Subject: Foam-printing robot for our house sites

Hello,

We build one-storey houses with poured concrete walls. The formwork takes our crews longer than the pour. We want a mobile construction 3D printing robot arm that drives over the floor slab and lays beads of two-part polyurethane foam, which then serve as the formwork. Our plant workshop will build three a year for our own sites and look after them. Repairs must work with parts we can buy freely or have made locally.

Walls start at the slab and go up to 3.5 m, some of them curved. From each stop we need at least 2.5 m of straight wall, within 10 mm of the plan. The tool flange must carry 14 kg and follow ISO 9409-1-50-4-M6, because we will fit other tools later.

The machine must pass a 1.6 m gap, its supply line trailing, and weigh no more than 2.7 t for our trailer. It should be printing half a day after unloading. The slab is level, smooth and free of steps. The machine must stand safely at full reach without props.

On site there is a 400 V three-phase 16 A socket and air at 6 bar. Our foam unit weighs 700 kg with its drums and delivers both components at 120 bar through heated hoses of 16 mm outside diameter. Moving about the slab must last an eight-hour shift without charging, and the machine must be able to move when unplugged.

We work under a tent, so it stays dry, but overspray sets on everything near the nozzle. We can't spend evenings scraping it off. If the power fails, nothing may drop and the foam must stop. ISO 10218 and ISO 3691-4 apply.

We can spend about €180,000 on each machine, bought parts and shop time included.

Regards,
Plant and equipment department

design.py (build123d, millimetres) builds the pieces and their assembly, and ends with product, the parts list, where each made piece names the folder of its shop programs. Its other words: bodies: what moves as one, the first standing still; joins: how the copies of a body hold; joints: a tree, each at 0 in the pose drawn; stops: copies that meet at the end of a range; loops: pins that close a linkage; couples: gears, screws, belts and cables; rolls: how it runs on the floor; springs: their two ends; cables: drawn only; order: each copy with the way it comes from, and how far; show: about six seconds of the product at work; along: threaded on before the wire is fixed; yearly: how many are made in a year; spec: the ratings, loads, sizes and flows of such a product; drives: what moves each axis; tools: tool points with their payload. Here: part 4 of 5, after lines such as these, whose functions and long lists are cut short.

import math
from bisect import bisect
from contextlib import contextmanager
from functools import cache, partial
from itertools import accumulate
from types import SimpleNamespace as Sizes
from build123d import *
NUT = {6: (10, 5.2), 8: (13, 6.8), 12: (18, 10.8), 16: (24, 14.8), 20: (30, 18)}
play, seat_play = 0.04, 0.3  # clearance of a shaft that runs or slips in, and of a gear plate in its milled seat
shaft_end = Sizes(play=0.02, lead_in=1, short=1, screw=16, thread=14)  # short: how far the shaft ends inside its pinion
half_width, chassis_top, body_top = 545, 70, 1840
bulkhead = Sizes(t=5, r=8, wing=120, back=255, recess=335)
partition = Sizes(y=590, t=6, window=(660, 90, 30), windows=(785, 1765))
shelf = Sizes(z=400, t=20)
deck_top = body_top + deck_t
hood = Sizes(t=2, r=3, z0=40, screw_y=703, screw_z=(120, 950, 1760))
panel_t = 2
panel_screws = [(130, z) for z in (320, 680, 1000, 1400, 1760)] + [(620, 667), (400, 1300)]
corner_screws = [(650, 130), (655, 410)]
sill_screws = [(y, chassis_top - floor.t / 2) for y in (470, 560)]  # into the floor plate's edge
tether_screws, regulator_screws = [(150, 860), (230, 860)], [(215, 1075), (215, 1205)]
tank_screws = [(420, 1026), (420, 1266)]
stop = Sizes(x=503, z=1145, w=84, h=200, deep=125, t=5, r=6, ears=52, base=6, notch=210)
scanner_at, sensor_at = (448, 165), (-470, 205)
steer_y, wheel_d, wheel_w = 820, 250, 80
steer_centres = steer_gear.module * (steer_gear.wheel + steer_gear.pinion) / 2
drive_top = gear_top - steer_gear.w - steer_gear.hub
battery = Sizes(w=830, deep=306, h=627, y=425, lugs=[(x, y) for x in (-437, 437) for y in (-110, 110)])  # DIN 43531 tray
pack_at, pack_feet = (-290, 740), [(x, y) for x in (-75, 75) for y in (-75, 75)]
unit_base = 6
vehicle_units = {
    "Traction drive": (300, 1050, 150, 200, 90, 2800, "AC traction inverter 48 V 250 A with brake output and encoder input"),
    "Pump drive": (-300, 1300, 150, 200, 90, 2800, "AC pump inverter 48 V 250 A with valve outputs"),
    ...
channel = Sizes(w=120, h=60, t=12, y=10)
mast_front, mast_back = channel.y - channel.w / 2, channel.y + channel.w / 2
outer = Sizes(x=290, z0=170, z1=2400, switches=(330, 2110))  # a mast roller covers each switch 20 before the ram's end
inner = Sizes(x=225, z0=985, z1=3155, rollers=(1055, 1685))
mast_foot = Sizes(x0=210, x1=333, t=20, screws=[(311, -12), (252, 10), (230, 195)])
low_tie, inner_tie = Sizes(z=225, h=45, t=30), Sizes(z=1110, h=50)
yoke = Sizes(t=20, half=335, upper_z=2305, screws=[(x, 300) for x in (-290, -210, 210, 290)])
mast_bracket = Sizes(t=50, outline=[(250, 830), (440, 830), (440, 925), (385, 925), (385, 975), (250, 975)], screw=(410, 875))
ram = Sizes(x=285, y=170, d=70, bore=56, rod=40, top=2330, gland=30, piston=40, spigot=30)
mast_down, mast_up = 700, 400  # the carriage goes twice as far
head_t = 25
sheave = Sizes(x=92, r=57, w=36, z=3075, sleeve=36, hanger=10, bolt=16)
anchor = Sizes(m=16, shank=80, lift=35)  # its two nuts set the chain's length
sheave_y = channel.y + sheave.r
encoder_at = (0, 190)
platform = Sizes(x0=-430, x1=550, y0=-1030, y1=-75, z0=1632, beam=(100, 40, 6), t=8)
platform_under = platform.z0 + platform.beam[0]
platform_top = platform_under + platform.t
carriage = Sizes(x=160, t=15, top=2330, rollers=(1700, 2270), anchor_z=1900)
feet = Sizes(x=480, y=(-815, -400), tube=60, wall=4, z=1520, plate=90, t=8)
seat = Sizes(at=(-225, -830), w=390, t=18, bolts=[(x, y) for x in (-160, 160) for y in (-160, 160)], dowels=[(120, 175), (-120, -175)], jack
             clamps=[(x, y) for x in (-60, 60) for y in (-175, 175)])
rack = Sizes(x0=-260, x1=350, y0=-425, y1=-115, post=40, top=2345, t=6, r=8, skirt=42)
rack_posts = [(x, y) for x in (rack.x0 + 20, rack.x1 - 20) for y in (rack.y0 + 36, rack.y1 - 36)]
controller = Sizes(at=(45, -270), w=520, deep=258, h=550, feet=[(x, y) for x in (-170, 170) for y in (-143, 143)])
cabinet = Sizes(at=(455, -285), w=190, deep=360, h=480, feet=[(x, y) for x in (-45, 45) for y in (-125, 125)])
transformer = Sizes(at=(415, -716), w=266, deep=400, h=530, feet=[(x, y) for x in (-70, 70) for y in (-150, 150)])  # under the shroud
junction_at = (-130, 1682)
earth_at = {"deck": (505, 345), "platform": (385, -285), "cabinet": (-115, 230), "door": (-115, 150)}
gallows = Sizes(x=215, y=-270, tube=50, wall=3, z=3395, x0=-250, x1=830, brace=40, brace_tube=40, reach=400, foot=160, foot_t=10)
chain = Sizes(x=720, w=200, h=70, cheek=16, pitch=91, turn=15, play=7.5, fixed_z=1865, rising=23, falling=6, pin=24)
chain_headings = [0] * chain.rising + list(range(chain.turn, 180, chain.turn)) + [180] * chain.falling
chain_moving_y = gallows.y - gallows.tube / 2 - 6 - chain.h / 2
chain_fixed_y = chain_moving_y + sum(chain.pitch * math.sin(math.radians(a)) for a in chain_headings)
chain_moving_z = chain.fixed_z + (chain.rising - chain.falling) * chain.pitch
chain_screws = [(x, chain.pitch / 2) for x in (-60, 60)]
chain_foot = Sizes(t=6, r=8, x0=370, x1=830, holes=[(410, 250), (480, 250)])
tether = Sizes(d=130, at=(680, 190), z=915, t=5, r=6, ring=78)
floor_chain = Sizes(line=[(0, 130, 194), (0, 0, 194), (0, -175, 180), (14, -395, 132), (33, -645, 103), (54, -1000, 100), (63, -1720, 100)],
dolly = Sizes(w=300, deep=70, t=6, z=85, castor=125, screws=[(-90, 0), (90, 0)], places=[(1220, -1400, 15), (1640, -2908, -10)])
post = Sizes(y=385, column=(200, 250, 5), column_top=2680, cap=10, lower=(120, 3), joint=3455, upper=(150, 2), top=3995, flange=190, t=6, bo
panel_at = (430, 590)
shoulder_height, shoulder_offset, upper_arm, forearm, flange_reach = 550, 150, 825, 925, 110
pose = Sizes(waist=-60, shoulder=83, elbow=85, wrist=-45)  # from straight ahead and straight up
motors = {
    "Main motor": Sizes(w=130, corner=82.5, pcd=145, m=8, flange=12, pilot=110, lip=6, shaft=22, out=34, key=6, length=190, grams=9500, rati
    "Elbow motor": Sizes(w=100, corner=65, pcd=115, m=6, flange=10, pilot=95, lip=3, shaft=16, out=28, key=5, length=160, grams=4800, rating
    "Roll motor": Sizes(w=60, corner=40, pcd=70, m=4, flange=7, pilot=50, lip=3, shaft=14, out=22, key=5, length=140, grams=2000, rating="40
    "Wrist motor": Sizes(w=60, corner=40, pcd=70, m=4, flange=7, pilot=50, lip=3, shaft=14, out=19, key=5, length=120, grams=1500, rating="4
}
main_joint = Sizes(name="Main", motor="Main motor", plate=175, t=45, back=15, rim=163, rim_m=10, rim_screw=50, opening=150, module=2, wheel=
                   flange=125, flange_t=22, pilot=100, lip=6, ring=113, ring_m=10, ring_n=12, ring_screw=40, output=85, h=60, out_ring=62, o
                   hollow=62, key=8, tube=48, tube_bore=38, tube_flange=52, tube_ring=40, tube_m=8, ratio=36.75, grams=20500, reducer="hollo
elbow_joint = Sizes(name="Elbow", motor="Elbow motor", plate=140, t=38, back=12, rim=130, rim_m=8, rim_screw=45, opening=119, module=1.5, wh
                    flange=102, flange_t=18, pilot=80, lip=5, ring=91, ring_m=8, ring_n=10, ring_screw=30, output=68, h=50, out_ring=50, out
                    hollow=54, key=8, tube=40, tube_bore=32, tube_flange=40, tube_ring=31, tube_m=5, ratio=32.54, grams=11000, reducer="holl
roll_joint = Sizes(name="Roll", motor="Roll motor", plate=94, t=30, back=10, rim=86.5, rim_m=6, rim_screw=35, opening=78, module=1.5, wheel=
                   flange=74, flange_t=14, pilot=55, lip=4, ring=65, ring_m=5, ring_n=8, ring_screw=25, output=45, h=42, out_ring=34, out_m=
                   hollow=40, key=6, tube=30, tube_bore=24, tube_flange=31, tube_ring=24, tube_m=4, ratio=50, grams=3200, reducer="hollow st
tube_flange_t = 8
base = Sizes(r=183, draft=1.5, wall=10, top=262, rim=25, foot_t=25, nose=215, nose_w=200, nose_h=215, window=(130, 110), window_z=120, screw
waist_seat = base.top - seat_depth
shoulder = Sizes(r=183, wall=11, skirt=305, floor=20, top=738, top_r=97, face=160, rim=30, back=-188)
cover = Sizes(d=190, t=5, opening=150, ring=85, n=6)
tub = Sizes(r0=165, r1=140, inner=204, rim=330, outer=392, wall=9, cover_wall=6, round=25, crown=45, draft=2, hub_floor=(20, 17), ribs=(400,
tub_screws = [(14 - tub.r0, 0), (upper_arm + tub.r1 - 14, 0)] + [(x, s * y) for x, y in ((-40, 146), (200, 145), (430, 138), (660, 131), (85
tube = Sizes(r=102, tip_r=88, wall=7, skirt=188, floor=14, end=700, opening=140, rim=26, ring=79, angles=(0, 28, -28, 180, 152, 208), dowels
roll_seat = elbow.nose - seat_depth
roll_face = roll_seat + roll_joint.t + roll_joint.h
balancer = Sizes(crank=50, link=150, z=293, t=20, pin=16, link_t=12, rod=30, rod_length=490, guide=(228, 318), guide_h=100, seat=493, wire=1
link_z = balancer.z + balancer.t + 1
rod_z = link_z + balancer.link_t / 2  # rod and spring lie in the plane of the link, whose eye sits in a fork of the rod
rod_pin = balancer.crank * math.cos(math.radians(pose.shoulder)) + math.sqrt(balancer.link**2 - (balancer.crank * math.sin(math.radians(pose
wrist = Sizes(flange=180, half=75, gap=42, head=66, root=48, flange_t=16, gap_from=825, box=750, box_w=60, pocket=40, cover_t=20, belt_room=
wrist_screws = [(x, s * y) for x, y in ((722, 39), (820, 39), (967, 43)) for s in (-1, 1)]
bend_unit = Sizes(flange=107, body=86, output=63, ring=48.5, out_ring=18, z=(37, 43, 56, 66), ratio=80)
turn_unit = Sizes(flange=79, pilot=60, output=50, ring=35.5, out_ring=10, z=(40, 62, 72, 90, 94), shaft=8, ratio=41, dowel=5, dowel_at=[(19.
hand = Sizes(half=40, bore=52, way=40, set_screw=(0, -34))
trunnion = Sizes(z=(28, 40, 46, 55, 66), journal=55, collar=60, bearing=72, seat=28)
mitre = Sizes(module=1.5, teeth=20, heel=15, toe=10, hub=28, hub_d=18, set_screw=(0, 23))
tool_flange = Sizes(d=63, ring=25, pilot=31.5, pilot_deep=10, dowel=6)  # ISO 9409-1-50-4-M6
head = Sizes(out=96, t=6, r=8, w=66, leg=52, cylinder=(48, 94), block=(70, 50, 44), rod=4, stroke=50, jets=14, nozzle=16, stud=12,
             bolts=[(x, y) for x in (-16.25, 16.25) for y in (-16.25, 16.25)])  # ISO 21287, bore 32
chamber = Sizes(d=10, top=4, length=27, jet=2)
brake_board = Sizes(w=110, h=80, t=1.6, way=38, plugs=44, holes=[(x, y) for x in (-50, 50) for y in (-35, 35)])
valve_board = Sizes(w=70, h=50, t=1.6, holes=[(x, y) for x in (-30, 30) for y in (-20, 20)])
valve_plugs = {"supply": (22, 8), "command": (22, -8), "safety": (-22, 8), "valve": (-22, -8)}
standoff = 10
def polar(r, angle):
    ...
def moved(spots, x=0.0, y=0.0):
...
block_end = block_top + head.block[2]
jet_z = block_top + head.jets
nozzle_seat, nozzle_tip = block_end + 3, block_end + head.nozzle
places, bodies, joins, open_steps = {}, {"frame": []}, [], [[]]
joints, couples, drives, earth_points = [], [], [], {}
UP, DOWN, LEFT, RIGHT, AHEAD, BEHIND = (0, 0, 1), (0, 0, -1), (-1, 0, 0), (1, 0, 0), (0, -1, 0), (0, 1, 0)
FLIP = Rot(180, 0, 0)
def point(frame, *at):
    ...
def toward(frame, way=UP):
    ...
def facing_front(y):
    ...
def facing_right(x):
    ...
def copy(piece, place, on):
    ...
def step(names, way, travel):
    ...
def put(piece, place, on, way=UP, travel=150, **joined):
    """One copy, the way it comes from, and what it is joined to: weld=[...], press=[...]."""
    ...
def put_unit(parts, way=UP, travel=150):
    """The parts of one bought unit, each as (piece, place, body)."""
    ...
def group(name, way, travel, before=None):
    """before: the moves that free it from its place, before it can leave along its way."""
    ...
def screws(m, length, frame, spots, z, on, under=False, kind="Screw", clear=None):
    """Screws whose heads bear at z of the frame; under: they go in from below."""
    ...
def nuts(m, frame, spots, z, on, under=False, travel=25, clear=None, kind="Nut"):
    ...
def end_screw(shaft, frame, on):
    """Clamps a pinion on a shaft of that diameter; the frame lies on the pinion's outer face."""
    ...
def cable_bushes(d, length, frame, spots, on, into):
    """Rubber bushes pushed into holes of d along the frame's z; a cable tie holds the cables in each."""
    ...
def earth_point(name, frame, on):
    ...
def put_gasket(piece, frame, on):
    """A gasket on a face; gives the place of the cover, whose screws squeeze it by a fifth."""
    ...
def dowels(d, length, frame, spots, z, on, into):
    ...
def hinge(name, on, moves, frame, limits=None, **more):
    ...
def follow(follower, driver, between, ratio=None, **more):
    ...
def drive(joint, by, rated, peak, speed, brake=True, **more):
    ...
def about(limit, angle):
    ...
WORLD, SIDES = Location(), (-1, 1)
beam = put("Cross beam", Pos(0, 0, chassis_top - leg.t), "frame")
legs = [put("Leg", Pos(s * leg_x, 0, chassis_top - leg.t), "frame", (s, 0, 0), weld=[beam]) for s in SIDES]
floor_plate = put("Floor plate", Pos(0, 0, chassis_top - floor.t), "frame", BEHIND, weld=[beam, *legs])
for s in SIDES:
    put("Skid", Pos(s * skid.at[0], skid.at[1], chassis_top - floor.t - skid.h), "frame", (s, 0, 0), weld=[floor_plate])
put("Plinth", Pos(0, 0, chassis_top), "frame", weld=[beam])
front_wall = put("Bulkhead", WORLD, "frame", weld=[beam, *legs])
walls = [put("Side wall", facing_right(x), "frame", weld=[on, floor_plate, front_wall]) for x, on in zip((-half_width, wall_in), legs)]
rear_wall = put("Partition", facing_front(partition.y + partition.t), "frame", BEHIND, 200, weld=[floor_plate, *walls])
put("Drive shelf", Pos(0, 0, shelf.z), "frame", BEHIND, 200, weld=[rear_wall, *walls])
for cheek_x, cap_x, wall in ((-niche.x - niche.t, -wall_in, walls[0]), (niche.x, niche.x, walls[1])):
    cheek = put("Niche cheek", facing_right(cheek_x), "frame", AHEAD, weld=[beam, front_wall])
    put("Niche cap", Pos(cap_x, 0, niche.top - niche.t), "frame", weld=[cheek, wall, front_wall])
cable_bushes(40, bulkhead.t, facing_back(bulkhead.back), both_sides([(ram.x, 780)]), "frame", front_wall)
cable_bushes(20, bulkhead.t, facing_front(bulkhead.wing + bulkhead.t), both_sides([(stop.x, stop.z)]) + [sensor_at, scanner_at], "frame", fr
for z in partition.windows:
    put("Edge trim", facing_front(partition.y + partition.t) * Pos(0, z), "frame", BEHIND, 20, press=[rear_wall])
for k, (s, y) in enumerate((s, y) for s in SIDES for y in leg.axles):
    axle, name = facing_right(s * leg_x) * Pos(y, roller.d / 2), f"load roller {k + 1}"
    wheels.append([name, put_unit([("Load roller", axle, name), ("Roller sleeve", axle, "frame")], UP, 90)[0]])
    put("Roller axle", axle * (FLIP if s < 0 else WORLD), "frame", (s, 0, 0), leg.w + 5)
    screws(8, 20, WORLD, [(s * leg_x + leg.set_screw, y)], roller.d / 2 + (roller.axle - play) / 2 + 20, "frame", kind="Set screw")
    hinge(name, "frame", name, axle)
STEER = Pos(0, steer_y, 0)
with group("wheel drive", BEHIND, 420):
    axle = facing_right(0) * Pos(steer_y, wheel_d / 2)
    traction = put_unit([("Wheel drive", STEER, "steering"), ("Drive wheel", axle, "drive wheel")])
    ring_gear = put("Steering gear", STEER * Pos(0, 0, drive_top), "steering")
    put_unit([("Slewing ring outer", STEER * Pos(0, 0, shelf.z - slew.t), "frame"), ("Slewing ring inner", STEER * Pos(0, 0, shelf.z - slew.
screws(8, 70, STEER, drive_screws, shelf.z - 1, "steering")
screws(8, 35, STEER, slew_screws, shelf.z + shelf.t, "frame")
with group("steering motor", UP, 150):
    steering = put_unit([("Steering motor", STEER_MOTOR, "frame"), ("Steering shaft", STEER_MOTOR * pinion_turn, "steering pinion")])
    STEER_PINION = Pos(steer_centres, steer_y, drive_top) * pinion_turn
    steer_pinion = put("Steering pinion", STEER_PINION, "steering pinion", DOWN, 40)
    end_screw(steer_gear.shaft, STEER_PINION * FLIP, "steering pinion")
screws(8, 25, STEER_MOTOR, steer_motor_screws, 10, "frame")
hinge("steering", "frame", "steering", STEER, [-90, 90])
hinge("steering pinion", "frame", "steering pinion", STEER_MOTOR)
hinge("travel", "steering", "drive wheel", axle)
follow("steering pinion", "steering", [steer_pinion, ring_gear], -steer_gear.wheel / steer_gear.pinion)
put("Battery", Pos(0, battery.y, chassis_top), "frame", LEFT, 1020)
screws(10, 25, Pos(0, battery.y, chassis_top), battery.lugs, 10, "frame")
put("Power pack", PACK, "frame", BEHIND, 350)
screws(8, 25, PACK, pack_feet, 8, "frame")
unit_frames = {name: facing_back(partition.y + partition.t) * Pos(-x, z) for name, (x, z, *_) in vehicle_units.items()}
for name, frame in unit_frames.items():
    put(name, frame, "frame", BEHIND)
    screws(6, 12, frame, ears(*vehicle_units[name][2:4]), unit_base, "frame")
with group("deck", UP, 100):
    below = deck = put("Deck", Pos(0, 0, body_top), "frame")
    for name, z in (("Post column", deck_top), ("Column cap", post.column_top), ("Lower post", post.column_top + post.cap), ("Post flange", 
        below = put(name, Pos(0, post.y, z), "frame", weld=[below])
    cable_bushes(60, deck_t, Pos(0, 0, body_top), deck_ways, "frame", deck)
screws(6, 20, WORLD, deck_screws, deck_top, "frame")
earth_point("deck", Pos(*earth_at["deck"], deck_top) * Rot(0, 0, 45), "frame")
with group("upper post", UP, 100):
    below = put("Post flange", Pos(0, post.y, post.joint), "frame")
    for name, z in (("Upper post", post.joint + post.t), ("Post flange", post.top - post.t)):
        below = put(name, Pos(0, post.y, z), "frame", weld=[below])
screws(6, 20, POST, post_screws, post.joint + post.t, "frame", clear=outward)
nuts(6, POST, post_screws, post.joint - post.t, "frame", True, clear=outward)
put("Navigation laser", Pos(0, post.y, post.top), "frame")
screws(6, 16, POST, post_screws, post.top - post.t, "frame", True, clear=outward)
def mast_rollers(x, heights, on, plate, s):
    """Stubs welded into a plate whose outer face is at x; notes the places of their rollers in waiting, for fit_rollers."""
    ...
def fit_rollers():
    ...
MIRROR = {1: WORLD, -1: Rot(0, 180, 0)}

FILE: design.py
with group("outer mast", UP, 1900):
    tie = put("Low tie", facing_right(0) * Pos(mast_back + low_tie.t / 2, low_tie.z + low_tie.h / 2), "frame")
    uprights = [put("Outer upright", Pos(s * outer.x, channel.y, outer.z0) * Rot(0, 0, 90 * s), "frame", AHEAD, weld=[tie]) for s in SIDES]
    for s, upright in zip(SIDES, uprights):
        put("Mast foot", Pos(0, 0, outer.z0 - mast_foot.t * (s > 0)) * MIRROR[s], "frame", DOWN, weld=[upright])
        put("Mast bracket", facing_front(bulkhead.wing if s > 0 else mast_back) * MIRROR[s], "frame", BEHIND, weld=[upright])
    put("Lower yoke", Pos(0, 0, deck_top), "frame", BEHIND, weld=uprights)
    put("Upper yoke", Pos(0, 0, yoke.upper_z), "frame", BEHIND, weld=uprights)
    for s in SIDES:
        for z in outer.switches:
            put("End switch", Location(Plane((s * outer.x, channel.y, z), BEHIND, (s, 0, 0))), "frame", (s, 0, 0), 20)
screws(16, 45, WORLD, both_sides(mast_foot.screws), outer.z0, "frame", clear=lambda x, y: [*([(0, 0, 120), (-x / 2, 0, 0)] if abs(x) < outer.x else []), (0, -400, 0)])
screws(10, 30, WORLD, yoke.screws, deck_top + yoke.t, "frame")
screws(12, 70, facing_front(0), both_sides([mast_bracket.screw]), -mast_back, "frame")
nuts(12, facing_front(0), both_sides([mast_bracket.screw]), -bulkhead.wing - bulkhead.t, "frame", True, 18, lambda x, z: [(0, 100, 0), (0, 0, 1430 - z), (x, 0, 0)])  # through the service window
rams = [put_unit([("Ram barrel", Pos(s * ram.x, ram.y), "frame"), ("Ram rod", Pos(s * ram.x, ram.y), "inner mast")], UP, 2200) for s in SIDES]
for s in SIDES:
    screws(8, 16, facing_right(0), [(ram.y, yoke.upper_z + yoke.t / 2)], s * (ram.x + ram.d / 2 + 16), "frame", s < 0, "Set screw")
ENCODER = Pos(*encoder_at, deck_top + yoke.t)
put("Height encoder", ENCODER, "frame", UP, 100)
screws(6, 16, ENCODER, encoder_screws, 5, "frame")


def chain_anchors(y, z, on):
    for x, _ in both_sides([(sheave.x, y)]):
        with group(f"chain anchor {len(places.get('Chain anchor', ())) + 1}", UP, anchor.shank):
            put("Chain anchor", Pos(x, y, z + yoke.t + anchor.lift), on)
            nuts(anchor.m, WORLD, [(x, y)], z + yoke.t + NUT[anchor.m][1], on, True, anchor.shank)
        nuts(anchor.m, WORLD, [(x, y)], z, on, True, 30)


chain_anchors(sheave_y + sheave.r, deck_top, "frame")

with group("inner mast", UP, 1500):
    top = put("Crosshead", Pos(0, 0, inner.z1), "inner mast")
    uprights = [put("Inner upright", Pos(s * inner.x, channel.y, inner.z0) * Rot(0, 0, 90 * s), "inner mast", DOWN, weld=[top]) for s in SIDES]
    put("Inner tie", facing_right(0) * Pos(mast_back - channel.t / 2, inner_tie.z + inner_tie.h / 2), "inner mast", BEHIND, weld=uprights)
    for s, upright in zip(SIDES, uprights):
        mast_rollers(inner.x, inner.rollers, "inner mast", upright, s)
        for x in (-sheave.w / 2 - sheave.hanger, sheave.w / 2):
            put("Sheave hanger", facing_right(s * sheave.x + x) * Pos(sheave_y, sheave.z), "inner mast", DOWN, weld=[top])
    fit_rollers()
    for s, side in zip(SIDES, ("left", "right")):
        axle = Location(Plane((s * sheave.x, sheave_y, sheave.z), BEHIND, (-s, 0, 0)))
        put_unit([("Sheave", axle, f"{side} sheave"), ("Sheave sleeve", axle, "inner mast")], DOWN, 120)
        screws(sheave.bolt, 80, axle, [(0, 0)], sheave.w / 2 + sheave.hanger, "inner mast", clear=lambda x, y: [(0, -200, 0)])
        nuts(sheave.bolt, axle, [(0, 0)], -sheave.w / 2 - sheave.hanger, "inner mast", True, 25, lambda x, y: [(0, -200, 0)], "Lock nut")
        hinge(f"{side} sheave", "inner mast", f"{side} sheave", facing_right(s * sheave.x) * Pos(sheave_y, sheave.z))
    with group("carriage", DOWN, 1400):
        back = put("Carriage back", facing_front(platform.y1 + carriage.t), "carriage")
        cheeks = [put("Carriage cheek", facing_right(x), "carriage", BEHIND, weld=[back]) for x in (-carriage.x, carriage.x - carriage.t)]
        put("Anchor bar", Pos(0, 0, carriage.anchor_z), "carriage", BEHIND, weld=[back, *cheeks])
        for s, cheek in zip(SIDES, cheeks):
            mast_rollers(carriage.x, carriage.rollers, "carriage", cheek, s)
        middle, beam_h = platform.z0 + platform.beam[0] / 2, platform.beam[1]
        ribs = [put("Platform rib", facing_right(x), "carriage", AHEAD, weld=[back]) for x in (-carriage.x, carriage.x - carriage.t)]
        sides = [put("Side beam", Location(Plane((x - s * beam_h, platform.y0 + beam_h, middle), (0, 0, s), BEHIND)), "carriage", AHEAD, weld=[back]) for s, x in zip(SIDES, (platform.x0, platform.x1))]
        front = put("Front beam", Location(Plane((platform.x0, platform.y0, middle), DOWN, RIGHT)), "carriage", AHEAD, weld=ribs + sides)
        deck = put("Platform deck", Pos(0, 0, platform_under), "carriage", weld=[front, back, *ribs, *sides])
        SEAT = Pos(*seat.at, platform_top) * Rot(0, 0, -90)
        arm_seat = put("Arm seat", SEAT, "carriage", weld=[deck])
        for y in feet.y:
            foot = put("Foot post", Pos(feet.x, y, feet.z), "carriage", DOWN, weld=[sides[1]])
            put("Foot plate", Pos(feet.x, y, feet.z - feet.t), "carriage", DOWN, weld=[foot])
        fit_rollers()
        cable_bushes(40, platform.t, Pos(0, 0, platform_under), platform_ways, "carriage", deck)
        cable_bushes(50, carriage.t, facing_right(carriage.x - carriage.t), [rib_way], "carriage", ribs[1])
        cable_bushes(16, platform.beam[2], facing_front(platform.y0 + platform.beam[2]), [(junction_at[0] + 40, junction_at[1])], "carriage", front)
        chain_anchors(channel.y, carriage.anchor_z, "carriage")
screws(12, 45, WORLD, both_sides([(ram.x, ram.y)]), inner.z1 + head_t, "inner mast")
for name, on, moves, z in (("mast", "frame", "inner mast", inner.z0), ("lift", "inner mast", "carriage", platform.z0)):
    joints.append({"name": name, "type": "slide", "on": on, "moves": moves, "at": [0, channel.y, z], "axis": list(UP), "range": [-mast_down, mast_up]})
couples.append({"follows": "lift", "drive": "mast", "ratio": 1, "cable": True})
drive("mast", rams[1], 19700, 24600, 50)  # both rams, at 40 and 50 bar, though only one is named; the brake is the pack's holding valve

# Buttons, sensors and panels.
WING = facing_front(bulkhead.wing)
for s in SIDES:
    put("Stop guard", facing_right(s * stop.x) * Pos(bulkhead.wing, stop.z), "frame", AHEAD)
    button = WING * Pos(s * stop.x, stop.z, stop.t)
    put_unit([("Stop box", button, "frame"), ("Stop knob", button, "frame")], AHEAD)
    screws(5, 16, button, stop_screws, stop.base, "frame")
put_unit([("Scanner", WING * Pos(*scanner_at), "frame"), ("Scanner window", WING * Pos(*scanner_at), "frame")], AHEAD)
put("Leg sensor", WING * Pos(*sensor_at), "frame", AHEAD)
screws(5, 10, WING, scanner_screws + sensor_screws, 5, "frame")
put("Operator panel", Pos(*panel_at, deck_top), "frame")
screws(6, 12, Pos(*panel_at, deck_top), operator_panel_screws, 5, "frame")
put("Hood", WORLD, "frame", BEHIND, 400)
for s in SIDES:
    for name in ("Side panel", "Corner panel"):
        put(name, facing_right(half_width if s > 0 else -half_width - panel_t), "frame", (s, 0, 0), 50)
    screws(6, 12, facing_right(0), panel_screws + corner_screws + sill_screws + [(hood.screw_y, z) for z in hood.screw_z], s * (half_width + panel_t), "frame", s < 0, "Button screw")
PANEL = facing_right(half_width + panel_t)
put("Tether bracket", facing_front(tether.at[1]), "frame", RIGHT)
screws(8, 20, PANEL, tether_screws, tether.t, "frame")
COLLAR = Pos(*tether.at, tether.z + tether.t / 2)
put("Tether collar", COLLAR, "frame", UP, 40)  # it takes the tether's drag off the hoses and the mains cable
screws(5, 10, COLLAR, collar_screws, 5, "frame")
REGULATOR = PANEL * Pos(regulator_screws[0][0], sum(z for _, z in regulator_screws) / 2)
put("Air regulator", REGULATOR, "frame", RIGHT)
screws(6, 16, PANEL, regulator_screws, 4, "frame")
TANK = PANEL * Pos(tank_screws[0][0], sum(z for _, z in tank_screws) / 2)
put("Air tank", TANK, "frame", RIGHT)  # it shuts the foam valve when the site's air fails
screws(6, 16, PANEL, tank_screws, 4, "frame")
put("Chain foot", facing_right(0), "frame")
screws(10, 16, WORLD, chain_foot.holes, deck_top + chain_foot.t, "frame")

# The arm, from the base out.
BASE = SEAT * Pos(0, 0, seat.t)
SHOULDER = BASE * Rot(0, 0, pose.waist) * Location(Plane.ZX)
UPPER = SHOULDER * Pos(shoulder_height, shoulder_offset) * Rot(0, 0, pose.shoulder)
ELBOW = UPPER * Pos(upper_arm, 0) * Rot(0, 0, pose.elbow)
HAND = ELBOW * Pos(forearm, 0) * Rot(0, 0, pose.wrist)
FLANGE = HAND * Location(Plane.YZ)


def servo(name, frame, turn, fixed, rotor):
    return put_unit([(f"{name} stator", frame, fixed), (f"{name} rotor", frame * turn, rotor), (f"{name} brake", frame, fixed), (f"{name} encoder", frame, fixed)], toward(frame, DOWN), 60)


def joint_module(name, j, frame, output, fixed, moving, rating, sense=1, cable_tube_piece=None):
    """Builds a joint's drive on its gear plate and screws it into the fixed link. output: the frame of the next link's screws; sense: -1 if the fixed link is the outer one."""
    # The gears' chamber is packed with grease, and the faces round it take liquid gasket; neither is drawn
    size, out, back = motors[j.motor], toward(frame), toward(frame, DOWN)
    motor_frame, turn = frame * Pos(centres(j), 0), Rot(0, 0, 180 + 180 / j.pinion)
    with group(f"{name} module", out, size.length + 30):
        put(f"{j.name} gear plate", frame, fixed)
        with group(f"{name} reducer", out, j.t):
            _, _, carrier, sun = put_unit([(f"{j.name} reducer case", frame, fixed), (f"{j.name} reducer seal", frame, fixed), (f"{j.name} reducer output", output, moving), (f"{j.name} reducer input", frame, f"{name} gear")])
            gear = put(f"{j.name} centre gear", frame * Pos(0, 0, j.back + 2), f"{name} gear", back, 30, press=[sun])
        screws(j.ring_m, j.ring_screw, frame, case_screws(j), j.t + j.flange_t, fixed)
        guide_tube = put(cable_tube_piece or f"{j.name} cable tube", frame, fixed, back, 180)
        cable_bushes(crank_bore if cable_tube_piece else j.tube_bore, 12, frame * Pos(0, 0, -tube_flange_t), [(0, 0)], fixed, guide_tube)
        screws(j.tube_m, 16 if j.tube_m < 5 else 20, frame, tube_screws(j), -tube_flange_t, fixed, True)
        with group(f"{name} motor", back, 60):
            motor = servo(j.motor, motor_frame, turn, fixed, f"{name} rotor")
            pinion_frame = motor_frame * Pos(0, 0, j.back + 2) * turn
            pinion = put(f"{j.name} pinion", pinion_frame, f"{name} rotor", out, 40)
            end_screw(size.shaft, pinion_frame * Pos(0, 0, j.gear_w), f"{name} rotor")
        screws(size.m, {8: 25, 6: 20, 4: 16}[size.m], motor_frame, motor_screws(size), -size.flange, fixed, True)
    screws(j.rim_m, j.rim_screw, frame, rim_screws(j), j.t - j.rim_m - 0.5, fixed)
    later.append(partial(hinge, f"{name} gear", fixed, f"{name} gear", frame))
    later.append(partial(hinge, f"{name} rotor", fixed, f"{name} rotor", motor_frame))
    follow(f"{name} gear", name, [sun, carrier], -sense * j.ratio, unit=True)
    follow(f"{name} rotor", f"{name} gear", [pinion, gear], -j.wheel / j.pinion)
    drive(name, motor[:2], *rating)


def round_cover(frame, on):
    frame = put_gasket("Round gasket", frame, on)
    put("Round cover", frame, on, toward(frame), 20)
    screws(5, 12, frame, cover_screws, cover.t, on)


later = []
dowels(8, 30, SEAT, seat.dowels, 5, "carriage", arm_seat)
base_casting = put("Arm base", BASE, "carriage", UP, 60)
screws(16, 45, BASE, seat.bolts, base.foot_t, "carriage")
CONNECTOR = BASE * Location(connector_plane)
PLATE = put_gasket("Connector gasket", CONNECTOR, "carriage")
with group("connector plate", toward(CONNECTOR), 60):
    put("Connector plate", PLATE, "carriage")
    put("Harness socket", PLATE * Pos(0, 0, cover.t), "carriage", toward(PLATE), 30)
    screws(4, 8, PLATE, socket_screws, cover.t + 4, "carriage")
    step([copy("Standoff", PLATE * Pos(x, y) * FLIP, "carriage") for x, y in brake_board.holes], toward(PLATE, DOWN), 10)
    BRAKE_BOARD = PLATE * FLIP * Pos(0, 0, standoff + 6)
    put("Brake board", BRAKE_BOARD, "carriage", toward(BRAKE_BOARD), 20)
    screws(3, 6, BRAKE_BOARD, brake_board.holes, brake_board.t, "carriage")
screws(5, 16, PLATE, base.screws, cover.t, "carriage")
put("Base wrap", BASE, "carriage", UP, 300, glue=[base_casting])

WAIST = BASE * Pos(0, 0, waist_seat)
joint_module("waist", main_joint, WAIST, SHOULDER * Location(Plane.YZ.offset(waist_seat)), "carriage", "shoulder", (1150, 2900, 200))
shoulder_casting = put("Shoulder", SHOULDER, "shoulder", UP, 80)
screws(main_joint.out_m, main_joint.out_screw, SHOULDER * Location(waist_plane), output_screws(main_joint), shoulder.floor, "shoulder")
SHOULDER_DRIVE = SHOULDER * Location(shoulder_plane)
joint_module("shoulder", main_joint, SHOULDER_DRIVE, UPPER * Pos(0, 0, shoulder_plane.origin.Z), "shoulder", "upper arm", (1150, 2900, 200), cable_tube_piece="Crank tube")
for plane in shoulder_covers:
    round_cover(SHOULDER * Location(plane), "shoulder")
OUT, IN = toward(UPPER), toward(UPPER, DOWN)
for name in ("Shoulder wrap", "Column wrap", "Skirt wrap", "Barrel wrap"):
    put(name, SHOULDER, "shoulder", IN if name == "Shoulder wrap" else OUT, 300, glue=[shoulder_casting])

with group("upper arm", OUT, 130):
    arm_casting = put("Upper arm", UPPER, "upper arm")
    put("Tube bush", UPPER * Pos(0, 0, tub_hubs[0][2]), "upper arm", OUT, 30, press=[arm_casting])
    put("Inner arm wrap", UPPER, "upper arm", IN, 150, glue=[arm_casting])
screws(main_joint.out_m, main_joint.out_screw, UPPER, output_screws(main_joint), tub_hubs[0][2] + tub.hub_floor[0], "upper arm")

with group("elbow", IN, 100):
    elbow_casting = put("Elbow", ELBOW, "elbow")
    ELBOW_DRIVE, ROLL = ELBOW * Location(elbow_plane), ELBOW * Location(roll_plane)
    joint_module("elbow", elbow_joint, ELBOW_DRIVE, UPPER * Pos(upper_arm, 0, elbow_plane.origin.Z), "elbow", "upper arm", (460, 1200, 255), -1)
    joint_module("forearm roll", roll_joint, ROLL, ELBOW * Location(Plane.YZ.offset(roll_seat)), "elbow", "forearm", (99, 280, 315))
    round_cover(ELBOW * Location(elbow_cover), "elbow")
    for name, way in (("Elbow wrap", IN), ("Elbow collar", OUT)):
        put(name, ELBOW, "elbow", way, 300, glue=[elbow_casting])
screws(elbow_joint.out_m, elbow_joint.out_screw, UPPER * Pos(upper_arm, 0), output_screws(elbow_joint), tub_hubs[1][2] + tub.hub_floor[1], "upper arm")

# Balancer.
CRANK = SHOULDER * Pos(shoulder_height, shoulder_offset, balancer.z)
ROD = UPPER * Pos(rod_pin, 0, rod_z)
crank_pin = polar(balancer.crank, -pose.shoulder)
LINK = UPPER * Pos(*crank_pin, link_z) * Rot(0, 0, math.degrees(math.atan2(-crank_pin[1], rod_pin - crank_pin[0])))
ALONG = Location(Plane.YZ)
put("Crank key", CRANK * Pos(main_joint.tube / 2 - 5, 0, key_z - crank_seat) * Rot(0, 90, 0), "shoulder", toward(CRANK, RIGHT), 12)
crank = put("Crank", CRANK, "shoulder", OUT, 40)
screws(8, 12, CRANK * ALONG, [(0, balancer.t / 2)], -(main_joint.tube - play) / 2 - 12, "shoulder", True, "Set screw")
with group("balancer", OUT, 120):  # a compression tool holds the spring at its fitted length until both pins are in
    guide = put("Rod guide", UPPER, "upper arm")
    for x, way in ((balancer.guide[0], LEFT), (balancer.guide[1] - bushes["Rod bush"][2], RIGHT)):
        put("Rod bush", UPPER * Pos(x, 0, rod_z) * ALONG, "upper arm", toward(UPPER, way), 50, press=[guide])
    rod = put("Spring rod", ROD, "spring rod", toward(UPPER, LEFT), 450)
    spring = put("Balancer spring", UPPER * Pos(balancer.guide[1], 0, rod_z) * ALONG, "upper arm", toward(UPPER, RIGHT), 350)
    put("Spring seat", ROD * Pos(balancer.seat, 0) * ALONG, "spring rod", toward(UPPER, RIGHT), 120)
    screws(12, 55, ROD * ALONG, [(0, 0)], balancer.seat + 12, "spring rod")
screws(10, 80, UPPER, tub.pads, tub.rim - 12, "upper arm")
with group("balancer link", OUT, 40, before=[[40 * v for v in toward(LINK, LEFT)]]):  # it slides into the rod's fork
    link = put("Balancer link", LINK, "balancer link")
    for x in (0, balancer.link):
        put("Link bush", LINK * Pos(x, 0), "balancer link", OUT, 20, press=[link])
put("Balancer pin", LINK * Pos(0, 0, -1), "shoulder", OUT, 45, press=[crank])
put("Balancer pin", ROD * Pos(0, 0, balancer.rod / 2 - balancer.link_t - 1), "spring rod", OUT, 45, press=[rod])
COVER = put_gasket("Arm gasket", UPPER * Pos(0, 0, tub.rim), "upper arm") * Pos(0, 0, -tub.rim)
cover_casting = put("Arm cover", COVER, "upper arm", OUT, 80)
screws(6, 35, COVER, tub_screws, cover_seat, "upper arm")
put("Outer arm wrap", COVER, "upper arm", OUT, 100, glue=[cover_casting])

# Forearm and wrist.
ONWARD, INWARD = toward(ELBOW, RIGHT), toward(ELBOW, LEFT)
forearm_casting = put("Forearm", ELBOW, "forearm", ONWARD, 60)
screws(roll_joint.out_m, roll_joint.out_screw, ELBOW * ALONG, output_screws(roll_joint), roll_face + tube.floor, "forearm")
dowels(6, 20, ELBOW * ALONG, wrist_dowels, tube.end - 10, "forearm", forearm_casting)
CHEEKS = {"wrist bend": ELBOW, "flange roll": ELBOW * FLIP}
BEND = ELBOW * Pos(forearm, 0)
wrist_motor_frames = []
with group("wrist", ONWARD, 160):
    fork = put("Wrist fork", ELBOW, "forearm")
    trains = {}
    for name, cheek in CHEEKS.items():
        box = cheek * Pos(wrist.box, 0, wrist.box_w / 2 + 1)
        wrist_motor_frames.append(motor_frame := box * Location(angle_input))
        with group(f"{name} motor", INWARD, 100):
            _, coupling, hollow = put_unit([("Angle gearbox", box, "forearm"), ("Angle gearbox input", motor_frame, f"{name} rotor"), ("Angle gearbox output", box, f"{name} pulley")])
            motor = servo("Wrist motor", motor_frame, WORLD, "forearm", f"{name} rotor")  # its keyed shaft slips into the gearbox's hollow input
            screws(4, 16, motor_frame, motor_screws(wrist_motor), -wrist_motor.flange, "forearm", True)
        screws(5, 16, cheek, box_screws, wrist.half - 6, "forearm")
        shaft = put("Plug shaft", box, f"{name} pulley", toward(cheek), 60, press=[hollow])
        trains[name] = (motor, put("Pulley", cheek * Pos(wrist.box, 0, wrist.belt_z), f"{name} pulley", toward(cheek), 30, press=[shaft]))
        later.append(partial(hinge, f"{name} pulley", "forearm", f"{name} pulley", box))
        later.append(partial(hinge, f"{name} rotor", "forearm", f"{name} rotor", motor_frame))
        follow(f"{name} rotor", f"{name} pulley", [coupling, hollow], 1, unit=True)
    wrist_body = put("Wrist body", HAND, "wrist", ONWARD, 130)
    _, bend_output, generator = put_unit([("Bend reducer case", BEND, "forearm"), ("Bend reducer output", HAND, "wrist"), ("Wave generator", BEND, "wave generator")], OUT, 50)
    screws(4, 16, BEND, bend_screws, bend_unit.z[3], "forearm")
    screws(5, 16, HAND, bend_output_screws, hand_floor, "wrist", True)
    with group("flange reducer", toward(FLANGE), 60):
        _, turn_output, turn_input = put_unit([("Turn reducer case", FLANGE, "wrist"), ("Turn reducer output", FLANGE, "flange"), ("Turn reducer input", FLANGE, "mitre gear")])
        mitre_gear = put("Mitre gear", FLANGE, "mitre gear", toward(FLANGE, DOWN), 20)
        screws(4, 5, FLANGE * ALONG, [mitre.set_screw], turn_flat - shaft_end.play / 2 + 5, "mitre gear", kind="Set screw")
    screws(4, 16, FLANGE, turn_screws, turn_unit.z[2], "wrist")
    TRUNNION = HAND * FLIP
    MITRE = TRUNNION * Rot(0, 0, 180 / mitre.teeth)
    with group("trunnion", IN, 80):
        trunnion_copy = put("Trunnion", TRUNNION, "wrist")
        rings = put_unit([("Fork bearing inner", TRUNNION * Pos(0, 0, trunnion.z[2]), "wrist"), ("Fork bearing outer", TRUNNION * Pos(0, 0, trunnion.z[2]), "forearm")], OUT, 35)
        joins += [[rings[0], trunnion_copy, "press"], [rings[1], fork, "press"]]
        seats = [[("Mitre bearing inner", TRUNNION * Pos(0, 0, z), "mitre shaft"), ("Mitre bearing outer", TRUNNION * Pos(0, 0, z), "wrist")] for z in (trunnion.z[0], trunnion.z[4] - 8)]
        gear_side = put_unit(seats[0], OUT, 15)
        mitre_shaft = put("Mitre shaft", MITRE, "mitre shaft", OUT, 70, press=[gear_side[0]])  # while a sleeve still reaches the bearing's inner ring from behind
        pulley_side = put_unit(seats[1], IN, 35)
        joins += [[mitre_shaft, pulley_side[0], "press"], [gear_side[1], trunnion_copy, "press"], [pulley_side[1], trunnion_copy, "press"]]
    screws(5, 12, HAND * Location(Plane.XZ), [hand.set_screw], (hand.bore - play) / 2 + 12, "wrist", kind="Set screw")
    for (name, cheek), frame, on, shaft in zip(CHEEKS.items(), (BEND, MITRE), ("wave generator", "mitre shaft"), (generator, mitre_shaft)):
        driven = put("Pulley", frame * Pos(0, 0, wrist.belt_z), on, toward(cheek), 30, press=[shaft])
        belt = copy("Belt", cheek * Pos(wrist.box, 0, wrist.belt_z), "forearm")
        open_steps[-1].append({"put": [belt], "in_place": "wound"})  # rolled over the flanges with the gearbox slackened; its teeth aren't drawn
        follow(f"{name} pulley", on, [trains[name][1], driven], belt=belt)
        lid = put_gasket("Belt gasket", cheek * Pos(0, 0, wrist.half), "forearm")
        put("Belt cover", lid, "forearm", toward(cheek), 30)
        screws(4, 20, lid, wrist_screws, wrist.cover_t - wrist.counterbore, "forearm")
    with group("tool flange", toward(FLANGE), 20):
        tool = put("Tool flange", FLANGE, "flange")
        put("Diamond pin 5x12", FLANGE * Pos(*turn_unit.dowel_at[0], turn_unit.z[4]), "flange", toward(FLANGE, DOWN), 14, press=[tool])
        dowels(tool_flange.dowel, 14, FLANGE, flange_dowel, flange_reach - 8, "flange", tool)
    screws(4, 16, FLANGE, turn_output_screws, flange_reach - tool_flange.pilot_deep, "flange")
screws(6, 30, ELBOW * ALONG, wrist_bolts, tube.end + wrist.flange_t, "forearm", clear=lambda y, z: [[y * v for v in toward(ELBOW, BEHIND)]])
for names, way in ((("Forearm wrap", "Wrist wrap"), OUT), (("Forearm back wrap", "Wrist back wrap"), IN)):
    put(names[1], ELBOW, "forearm", way, 150, sew=[put(names[0], ELBOW, "forearm", way, 150, glue=[forearm_casting])])

# Foam head.
BRACKET = FLANGE * Pos(0, 0, flange_reach) * Location(bracket_flange).inverse()
HEAD_TOP = BRACKET * Location(head_top)
put("Head bracket", BRACKET, "flange", toward(FLANGE), 30)
screws(6, 12, FLANGE, flange_screws, flange_reach + head.t, "flange")
valve_frames = [HEAD_TOP * Location(Plane((s * head.block[0] / 2, 0, jet_z), way, (s, 0, 0))) for s, way in ((-1, UP), (1, BEHIND))]
with group("foam head", toward(HEAD_TOP, RIGHT), 150):
    mixing_block = put("Mixing block", HEAD_TOP, "flange")
    put("Mixing chamber", HEAD_TOP * Pos(0, 0, block_top + chamber.top), "flange", toward(HEAD_TOP), 45, press=[mixing_block])  # a wire through the ports lines up its jets
    put("Nozzle", HEAD_TOP * Pos(0, 0, nozzle_seat), "flange", toward(HEAD_TOP), 20)
    for name, frame in zip(("Polyol valve", "Isocyanate valve"), valve_frames):
        put(name, frame, "flange", toward(frame), 20)
    foam_valve = put_unit([("Head cylinder", HEAD_TOP, "flange"), ("Control rod", HEAD_TOP, "control rod")], toward(HEAD_TOP, DOWN), 20)
    screws(6, 55, HEAD_TOP, head.bolts, block_end, "flange")
screws(6, 16, HEAD_TOP, head.bolts, -head.t, "flange", True)

# The arm's own ranges. Its controller keeps it off the vehicle, and the hoses keep axes 1, 4 and 6 well inside them
hinge("waist", "carriage", "shoulder", WAIST, about(160, pose.waist))
hinge("shoulder", "shoulder", "upper arm", UPPER * Pos(0, 0, tub.inner), about(137.5, pose.shoulder))
hinge("elbow", "upper arm", "elbow", ELBOW * Pos(0, 0, tub.inner), about(150, pose.elbow))
hinge("forearm roll", "elbow", "forearm", ROLL, about(270, 0))
hinge("wrist bend", "forearm", "wrist", BEND, [-105 - pose.wrist, 120 - pose.wrist])
hinge("flange roll", "wrist", "flange", FLANGE * Pos(0, 0, turn_unit.z[3]), about(270, 0))
hinge("wave generator", "forearm", "wave generator", BEND * Pos(0, 0, bend_unit.z[2]))
hinge("mitre gear", "wrist", "mitre gear", FLANGE * Pos(0, 0, turn_unit.z[0]))
hinge("mitre shaft", "wrist", "mitre shaft", TRUNNION * Pos(0, 0, trunnion.z[1]))
hinge("balancer link", "shoulder", "balancer link", LINK)
joints.append({"name": "spring rod", "type": "slide", "on": "upper arm", "moves": "spring rod", "at": point(ROD, 0, 0, 0), "axis": toward(ROD, RIGHT)})
joints.append({"name": "foam valve", "type": "slide", "on": "flange", "moves": "control rod", "at": point(HEAD_TOP, 0, 0, block_top), "axis": toward(HEAD_TOP), "range": [0, head.stroke]})
for add_joint in later:
    add_joint()
follow("wave generator", "wrist bend", [generator, bend_output], -bend_unit.ratio, unit=True)
follow("mitre gear", "flange roll", [turn_input, turn_output], -turn_unit.ratio, unit=True)
follow("mitre shaft", "mitre gear", [mitre_shaft, mitre_gear], -1)
drive("wrist bend", trains["wrist bend"][0][:2], 65, 170, 360)
drive("flange roll", trains["flange roll"][0][:2], 36, 90, 870, **{"with": "wrist bend"})
drive("foam valve", foam_valve, 480, 480, 300, False)

# Equipment on the platform, gallows and energy chain.
FINDER = facing_front(platform.y0) * Pos(*junction_at)
put("Height finder", FINDER, "carriage", AHEAD, 50)
screws(6, 12, FINDER, junction_screws, unit_base, "carriage")
CONTROLLER, CABINET, TRANSFORMER = (Pos(*unit.at, platform_top) for unit in (controller, cabinet, transformer))
put("Arm controller", CONTROLLER, "carriage", UP, 650)
screws(8, 12, CONTROLLER, controller.feet, 4, "carriage")
step([copy("Rack post", Pos(x, y, platform_top), "carriage") for x, y in rack_posts], UP, 650)
screws(8, 25, WORLD, rack_posts, platform_under, "carriage", True)
put("Cabinet", CABINET, "carriage", RIGHT, 250)
screws(8, 10, CABINET, cabinet.feet, 2, "carriage")
cable_bushes(40, 2, CABINET * Pos(*gland_at, cabinet.h) * FLIP, [(0, 0)], "carriage", "Cabinet-1")
for name, (y, z, w, h, *_) in cabinet_units.items():
    unit_frames[name] = CABINET * ALONG * Pos(y, z, cabinet_back)
    put(name, unit_frames[name], "carriage", RIGHT, 200)
    screws(6, 12, unit_frames[name], ears(w, h), unit_base, "carriage")
earth_point("platform", Pos(*earth_at["platform"], platform_under) * FLIP, "carriage")
earth_point("cabinet", CABINET * ALONG * Pos(*earth_at["cabinet"], cabinet_back), "carriage")
VALVE_BOARD = CABINET * ALONG * Pos(*valve_board_at, cabinet_back + standoff)
put("Valve board", VALVE_BOARD, "carriage", RIGHT, 200)
screws(3, 6, VALVE_BOARD, valve_board.holes, valve_board.t, "carriage")
with group("door", RIGHT, 30):
    put("Cabinet door", CABINET, "carriage")
    earth_point("door", CABINET * ALONG * Pos(*earth_at["door"], door_stud) * FLIP, "carriage")
screws(6, 25, CABINET * ALONG, door_screws, cabinet.w / 2, "carriage", kind="Button screw")
case = put("Transformer", TRANSFORMER, "carriage", RIGHT, 300)
screws(8, 20, TRANSFORMER, transformer.feet, -platform.t, "carriage", True, clear=lambda x, y: [(-x, 0, 0), (0, 0, -250), (500, 0, 0)])
put("Apron", facing_right(0), "carriage", UP, 600, sew=[put("Shroud", TRANSFORMER, "carriage", UP, 560, glue=[case])])
with group("gallows", UP, 60):
    roof = put("Rack roof", facing_right(0), "carriage")
    foot = put("Gallows foot", Pos(gallows.x, gallows.y, rack.top), "carriage", weld=[roof])
    upright = put("Gallows post", Pos(gallows.x, gallows.y, rack.top + gallows.foot_t), "carriage", weld=[foot])
    bar = put("Gallows bar", facing_right(gallows.x0) * Pos(gallows.y, gallows.z + gallows.tube / 2), "carriage", weld=[upright])
    brace_foot = (gallows.x - gallows.tube / 2, gallows.y, gallows.z - gallows.reach * math.tan(math.radians(gallows.brace)))
    put("Gallows brace", Pos(*brace_foot) * Rot(0, gallows.brace - 90, 0), "carriage", AHEAD, weld=[upright, bar])
    CHAIN_PLATE = facing_front(gallows.y - gallows.tube / 2) * Pos(chain.x, chain_moving_z)
    put("Chain plate", CHAIN_PLATE, "carriage", AHEAD, weld=[bar])
screws(8, 20, WORLD, rack_posts, rack.top, "carriage")
chain_pins = accumulate((Vector(polar(chain.pitch, 90 + a)) for a in chain_headings), initial=Vector(chain_fixed_y, chain.fixed_z))

LINKS = [facing_right(chain.x) * Pos(pin) * Rot(0, 0, 90 + a) for pin, a in zip(chain_pins, chain_headings)]
link_bodies = ["frame", *(f"chain link {k}" for k in range(1, len(LINKS) - 1)), "carriage"]
put("Chain end link", LINKS[0], "frame", BEHIND, 50)
screws(8, 16, facing_front(chain_fixed_y - chain.h / 2) * Pos(chain.x, chain.fixed_z), chain_screws, chain_foot.t, "frame", clear=lambda x, y: [(0, 0, 100)])
for k, (frame, on) in enumerate(zip(LINKS[1:], link_bodies[1:]), 1):
    open_steps[-1].append({"put": [copy("Chain end link" if on == "carriage" else "Chain link", frame, on)], "in_place": "opened"})  # its cheeks spread and snap over the pins
    bend = chain_headings[k] - chain_headings[k - 1]
    if on != "carriage":
        hinge(f"chain {k}", link_bodies[k - 1], on, frame, [-chain.play - bend, chain.turn + chain.play - bend], limp=True)
screws(8, 16, CHAIN_PLATE, chain_screws, 0, "carriage", True, clear=lambda x, y: [(250, 0, 0)])


def lifted(links):
    """The mast raised by so many links of the energy chain, whose bend rolls along by as many."""
    bent = lambda k, shift: chain.turn * (0 <= k - chain.rising - shift < 180 // chain.turn)
    return {"mast": links * chain.pitch, **{f"chain {k}": bent(k, links) - bent(k, 0) for k in range(1, len(LINKS) - 1) if bent(k, -1) != bent(k, 2)}}


DOLLIES = [Pos(x, y) * Rot(0, 0, turn) for x, y, turn in dolly.places]
castors = [(-dolly.castor, 0), (dolly.castor, 0)]
for k, frame in enumerate(DOLLIES):
    with group(f"dolly {k + 1}", UP, 300):
        put("Dolly bar", frame * Pos(0, 0, dolly.z), "frame")
        step([copy("Castor", frame * Pos(x, y), "frame") for x, y in castors], DOWN, 30)
        screws(8, 16, frame, castors, dolly.z + dolly.t, "frame")
        put(*(("Floor chain", frame) if k else ("Sleeve clamp", frame * Pos(0, 0, dolly.z + dolly.t))), "frame", UP, 50)
        screws(6, 10, frame, dolly.screws, dolly.z + dolly.t + 4, "frame")
MAINS = DOLLIES[1] * Pos(floor_chain.line[-1][0], 0, 32) * facing_front(floor_chain.line[-1][1] - 260)
put("Mains plug", MAINS, "frame")  # the tether runs on to the site's socket, proportioner and compressor, and is cut short here

# ---------------------------------------------------------------- cables, hoses and cords
# Supply rails
#   400 V three-phase, 16 A, from the tether: mains breaker > transformer 6 kVA > arm controller; 230 V from the breaker to the valve supply.
#     Cabinet, door, platform and chassis each have an earth wire from the breaker's terminal; transformer, controller and arm, a core of their cable.
#   48 V, 250 A peak, from the battery through the main contactor and its fuses: traction, pump and steering drives.
#     The converter's fuse is tapped ahead of the contact, so the controls live while it is open. The battery's plug cuts all, and charges it off the vehicle.
#   24 V, 15 A, from the converter: vehicle computer, safety controller and their sensors.
#   24 V, 5 A, from the valve supply: valve board.  24 V, 5 A, from the arm controller: brake board.
# What drives what
#   Six arm motors (20 A peak at most) with brakes and encoders: the controller's six servo drives, by the harness and one hybrid cable each;
#     the brake board in the base fuses the brake supply and clamps each coil.
#   Wheel drive, steering motor and power pack, with their brakes, encoders and valves: their own drives, by one hybrid cable each.
#   Stop buttons, scanner, leg sensor and end switches: the safety controller, which drops the main contactor and, by two links in the
#     energy chain, the foam valve and both channels of the arm controller's safety board.
#   Navigation laser, height encoder and operator panel: the vehicle computer.  Height finder: the arm controller.
#     An Ethernet cable in the energy chain joins vehicle computer and arm controller.
#   Foam valve: the valve board's transistor, switched by the arm controller.
cables = []
RUBBER = "black rubber"


def run(on, frame, *spots):
    """Points of a cable on one body, in a frame; a fourth entry gives the heading there."""
    return [(on, Vector(point(frame, *q[:3])), Vector(toward(frame, q[3])).normalized() if len(q) > 3 else None) for q in spots]


def headed(route):
    """Gives each point without a heading one that halves the turn there."""
    legs = [(b[1] - a[1]).normalized() for a, b in zip(route, route[1:])]
    return [(on, at, way or (before + after).normalized()) for (on, at, way), before, after in zip(route, legs[:1] + legs, legs + legs[-1:])]


def beside(route, x, y=0.0, across=RIGHT):
    """The same route, to one side: x along the given way at its start, which is carried along without twist."""
    side, out = Vector(across), []
    for on, at, way in headed(route):
        side = (side - way * side.dot(way)).normalized()
        out.append((on, at + side * x + way.cross(side) * y, way))
    return out


def cable(d, route, finish=RUBBER):
    cables.append({"d": d, "finish": finish, "through": [[on, [round(v, 2) for v in at], [round(v, 4) for v in way]] for on, at, way in headed(route)]})


fixed, carried = partial(run, "frame", WORLD), partial(run, "carriage", WORLD)

# Leaf chains, draw wire and the rams' hoses.
for x in (-sheave.x, sheave.x):
    over = [(x, sheave_y + y, sheave.z + z, (0, -z, y)) for y, z in (polar(sheave.r, a) for a in range(0, 181, 45))]
    cable(16, fixed((x, sheave_y + sheave.r, deck_top + yoke.t + anchor.lift + 18, UP)) + run("inner mast", WORLD, *over) + carried((x, channel.y, carriage.anchor_z + yoke.t + anchor.lift + 18, DOWN)), "blackened steel")
cable(1.5, fixed((*encoder_at, deck_top + yoke.t + 100)) + run("inner mast", WORLD, (*encoder_at, inner.z1 + head_t)), "steel")
pack_port, ram_port = pack_at[1] - 62, ram.y + ram.d / 2
cable(16, fixed((-ram.x, pack_port, 780), (-ram.x, ram_port, 780)))
cable(16, fixed((-250, pack_port, 780, AHEAD), (-240, 560, 770), (-100, 430, 730), (170, 410, 740), (ram.x, 290, 780, AHEAD), (ram.x, ram_port, 780, AHEAD)))


# The vehicle's wiring.
def terminal(name, x=0):
    """Out of a unit's terminal strip and into the room before it."""
    _, _, _, h, deep, *_ = {**vehicle_units, **cabinet_units}[name]
    return run("frame" if name in vehicle_units else "carriage", unit_frames[name], (x, 22 - h / 2, deep + 10, UP), (x, 22 - h / 2, 130 if name in vehicle_units else deep + 35, UP))


def into(route):
    return [(on, at, way and -way) for on, at, way in reversed(route)]


def link(d, a, b, finish=RUBBER):
    middle = (a[-1][1] + b[-1][1]) / 2
    cable(d, a + fixed((middle.X, partition.y + 150 + 6 * d, middle.Z)) + into(b), finish)


for post_x, x, finish in ((-140, 24, "red rubber"), (-70, 8, RUBBER)):
    cable(14, fixed((post_x, battery.y, chassis_top + battery.h, UP), (post_x, 500, 785, BEHIND), (post_x, 720, 785, BEHIND), (post_x, 820, 900, UP)) + into(terminal("Main contactor", x)), finish)
for name, d, x in (("Traction drive", 16, -24), ("Pump drive", 16, -8), ("Steering drive", 10, -16), ("Converter", 8, 0)):
    link(d, terminal("Main contactor", x), terminal(name, 22))
for a, x, b, u in (("Converter", -8, "Vehicle computer", 70), ("Converter", -24, "Safety controller", 40), ("Safety controller", 30, "Main contactor", 33), ("Safety controller", -40, "Vehicle computer", 55),
                   ("Vehicle computer", 40, "Traction drive", 0), ("Vehicle computer", 25, "Steering drive", 0), ("Vehicle computer", 10, "Pump drive", 0)):
    link(6, terminal(a, x), terminal(b, u), "grey rubber")
cable(14, terminal("Traction drive", -25) + fixed((250, 800, 900), (40, steer_y, 720), (0, steer_y, shelf.z + shelf.t, DOWN))
      + run("steering", STEER, (0, 0, drive_top - 22, DOWN), (wheel_w / 2 + 0.2, 0, drive_top - 66, RIGHT)), "orange rubber")
cable(10, terminal("Steering drive", -22) + fixed((140, 805, 900), (steer_centres, steer_y, shelf.z + shelf.t + 250, DOWN)), "orange rubber")
cable(14, terminal("Pump drive", -25) + fixed((-280, 790, 1150), (*pack_at, shelf.z + shelf.t + 590, DOWN)), "orange rubber")


def forward(name, x, window_x):
    """From a unit's terminals through the partition's upper window."""
    return terminal(name, x) + fixed((window_x, 780, 1660, UP), (window_x, 660, 1765, AHEAD), (window_x, 570, 1765, AHEAD))


wing_back = bulkhead.wing
for k, (x, z) in enumerate([(-stop.x, stop.z), (stop.x, stop.z), scanner_at, sensor_at]):
    s, gland = math.copysign(1, x), stop.t * (k < 2)
    cable(6, forward("Safety controller", 20 - 10 * k, s * (200 + 10 * k)) + fixed((s * 400, 420, 1650), (s * 470, 230, max(z + 150, 760), DOWN), (x, 200, z + 60, DOWN), (x, wing_back + 14, z, AHEAD), (x, wing_back - gland, z, AHEAD)), "yellow rubber")
for s in SIDES:
    low, high = outer.switches
    through_bulkhead = [(s * 300, 450, 1600, DOWN), (s * 300, 330, 900), (s * 296, 275, 784, AHEAD), (s * 296, 245, 784, AHEAD), (s * 322, 205, 730), (s * 328, 150, 640), (s * 332, 60, low + 90), (s * 336, 22, low + 22)]
    through_deck = [(s * 400, 470, 1770), (s * 440, 400, deck_top, UP), (s * 400, 392, 1935), (s * 358, 300, 1950, AHEAD), (s * 358, 110, high - 100), (s * 364, 45, high)]
    for k, (z, way) in enumerate(((low, through_bulkhead), (high, through_deck))):
        cable(5, forward("Safety controller", -20 - 3 * s - 12 * k, s * (260 + 10 * k)) + fixed(*way, (s * (outer.x + 28), channel.y, z, (-s, 0, 0))))
cable(8, forward("Vehicle computer", -10, 20) + fixed((5, 440, 1770), (0, post.y, deck_top, UP), (0, post.y, post.top, UP)))
cable(8, forward("Vehicle computer", -30, 310) + fixed((380, 535, 1775), (panel_at[0], 540, deck_top, UP)))
cable(6, forward("Vehicle computer", -50, -130) + fixed((-145, 390, 1770), (-150, 330, deck_top, UP), (-150, 280, 1935), (-95, 200, 1925), (-38, encoder_at[1], 1915, RIGHT)))

# The tether: mains, two heated hoses and air, in the floor chain, the red sleeve, the energy chain and the black sleeve.
in_floor_chain = [("frame", Vector(point(DOLLIES[1], *f.origin)), -Vector(toward(DOLLIES[1], f.z_dir))) for f in floor_chain_joints()[::-4]]
in_red_sleeve = fixed((1650, -2655, 195, (-0.15, 1, 0)), (1430, -2020, 190)) + run("frame", DOLLIES[0], (0, 0, dolly.z + dolly.t + 30 + tether.d / 2, BEHIND))
in_red_sleeve += fixed((990, -740, 120), (800, -270, 160), (700, 95, 475), (*tether.at, tether.z - 10, UP), (*tether.at, tether.z + 25, UP))
# Ties on the combs of the chain's two end links take the pull off all that runs in it; they aren't drawn
in_energy_chain = [q for on, frame in zip(link_bodies, LINKS) for q in run(on, frame, (chain.pitch / 2, -2, 0, RIGHT))]
in_energy_chain = fixed((700, 290, 1150), (715, 390, 1500), (chain.x, chain_fixed_y + 2, chain.fixed_z - 60, UP)) + in_energy_chain[:18:6] + in_energy_chain[18:]
hanging = carried((chain.x, chain_moving_y - 5, chain_moving_z - 45, DOWN), (655, -490, 3115), (600, -590, 2835), (530, -640, 2645), (400, -685, 2530))
bridging = run("shoulder", UPPER, (-575, -243, 190), (-235, -250, 200))
on_upper_arm = run("upper arm", UPPER, (50, -250, 235), (230, -218, 262), (470, -225, 262), (650, -222, 262))
on_forearm = run("upper arm", UPPER, (885, -240, 230)) + run("elbow", ELBOW, (-135, -215, 160), (90, -265, 110)) + run("forearm", ELBOW, (320, -250, 60), (585, -215, 30), (780, -215, 10))
over_head = run("flange", HEAD_TOP, (25, 0, -45, UP))
cable(tether.d, in_red_sleeve, "#7a1a24 rubber")
cable(6, run("frame", DOLLIES[0] * Pos(0, 0, dolly.z + dolly.t), (25, 0, 15, RIGHT), (76, 25, 95, UP), (0, 30, 166, LEFT), (-76, 25, 95, DOWN), (-25, 0, 15, RIGHT)))  # the strap of the dolly's saddle
cable(140, hanging)
cable(105, hanging[-1:] + bridging + on_upper_arm + on_forearm[:1])
cable(140, on_upper_arm[-1:] + on_forearm + over_head)
to_gallows = in_floor_chain + in_red_sleeve + in_energy_chain + hanging
to_head = to_gallows + bridging + on_upper_arm + on_forearm
polyol, isocyanate = (run("flange", frame, (0, -80, 36, BEHIND), (0, -34, 36, BEHIND)) for frame in valve_frames)
cable(16, beside(to_head, -27, across=UP) + run("flange", HEAD_TOP, (0, -60, -80), (-45, -155, 45)) + polyol)
cable(16, beside(to_head, 27, across=UP) + run("flange", HEAD_TOP, (60, 0, -60)) + isocyanate)
cable(8, beside(in_floor_chain + in_red_sleeve, 8, across=UP) + run("frame", REGULATOR, (-90, -60, 70), (-28, 24, 35, RIGHT)), "blue rubber")
cable(8, run("frame", REGULATOR, (28, 24, 35, RIGHT), (90, 90, 90)) + beside(to_head[len(in_floor_chain + in_red_sleeve) + 1:], 8) + run("flange", HEAD_TOP, (40, 5, -50, UP), (40, 5, 8, UP)), "blue rubber")
cable(8, run("frame", REGULATOR, (28, 6, 50, RIGHT)) + run("frame", TANK, (-63, 0, 50, RIGHT)), "blue rubber")
cabinet_roof = platform_top + cabinet.h
gland = moved([gland_at], *cabinet.at)[0]
EARTH = "#7fa81e rubber"


def from_cabinet(x, y=0):
    return carried((gland[0] + x, gland[1] + y, cabinet_roof - 40, UP), (gland[0] + x, gland[1] + y, cabinet_roof + 20, UP), (440 + x, -520 + y, 2400))


def board_terminal(name):
    return run("carriage", VALVE_BOARD, (*valve_plugs[name], valve_board.t, UP), (*valve_plugs[name], 50, UP))


def earth_lug(name):
    on, frame = earth_points[name]
    return run(on, frame, (20, 0, 3, RIGHT), (42, 0, 16))


in_cabinet = partial(run, "carriage", CABINET)
up_the_chain = fixed((640, 400, 1790), (chain.x - 55, chain_fixed_y, chain.fixed_z - 30, UP)) + beside(in_energy_chain[3:], -55) + hanging[1:-1]
cable(16, run("frame", MAINS, (0, 0, 0, DOWN)) + beside(to_gallows[:-1], -9, across=UP) + into(terminal("Mains breaker", -14) + in_cabinet((50, -128, 375, UP)) + from_cabinet(7)))
cable(6, terminal("Mains breaker", 20) + in_cabinet((58, -55, 317)) + into(terminal("Valve supply", -25)))
cable(5, board_terminal("valve") + in_cabinet((20, -50, 240), (45, -70, 380, UP)) + from_cabinet(-11) + beside(hanging[-1:] + bridging + on_upper_arm + on_forearm, 20, across=UP) + run("flange", HEAD_TOP, (42, -6, -50, UP), (42, -6, 8, UP)))
cable(5, terminal("Valve supply", 25) + run("carriage", VALVE_BOARD, (35, 80, 130)) + into(board_terminal("supply")))
cable(8, forward("Safety controller", 12, 290) + fixed((420, 470, 1770), (450, 410, deck_top, UP), (540, 420, 1930)) + up_the_chain
      + into(board_terminal("safety") + in_cabinet((5, -62, 240), (30, -78, 385, UP)) + from_cabinet(-4, 10)), "yellow rubber")
cable(4, terminal("Mains breaker", -22) + in_cabinet((20, -140, 265), (-45, -85, 250)) + into(earth_lug("cabinet")), EARTH)
cable(4, terminal("Mains breaker", -18) + in_cabinet((45, -140, 250), (20, -60, 110)) + into(earth_lug("door")), EARTH)  # long enough to set the door aside
cable(4, earth_lug("deck") + fixed((570, 385, 1870)) + beside(up_the_chain, -10) + into(terminal("Mains breaker", -10) + in_cabinet((35, -150, 380, UP)) + from_cabinet(-5, -10)), EARTH)

# The red cord that carries the sleeve, and the two straps round the upper arm.
cable(8, run("shoulder", UPPER, (-235, -300, 200)) + carried((560, gallows.y, gallows.z)), "#a01824 rubber")
for _, at, _ in on_upper_arm[1::2]:
    x, y, z = point(UPPER.inverse(), *at)
    half = tub.r0 + (tub.r1 - tub.r0) * x / upper_arm + 6
    loop = [(half, tub.rim), (half - 6, tub.inner + 18), (half - 30, tub.inner - 6), (0, tub.inner - 6), (30 - half, tub.inner - 6), (y, z - 57), (y - 57, z), (y - 30, z + 49), (10 - half, tub.outer - 12),
            (50 - half, tub.outer + 6), (0, tub.outer + 6), (half - 50, tub.outer + 6), (half - 14, tub.outer - 9), (half, tub.rim)]
    cable(8, run("upper arm", UPPER, *[(x, *q) for q in loop]))
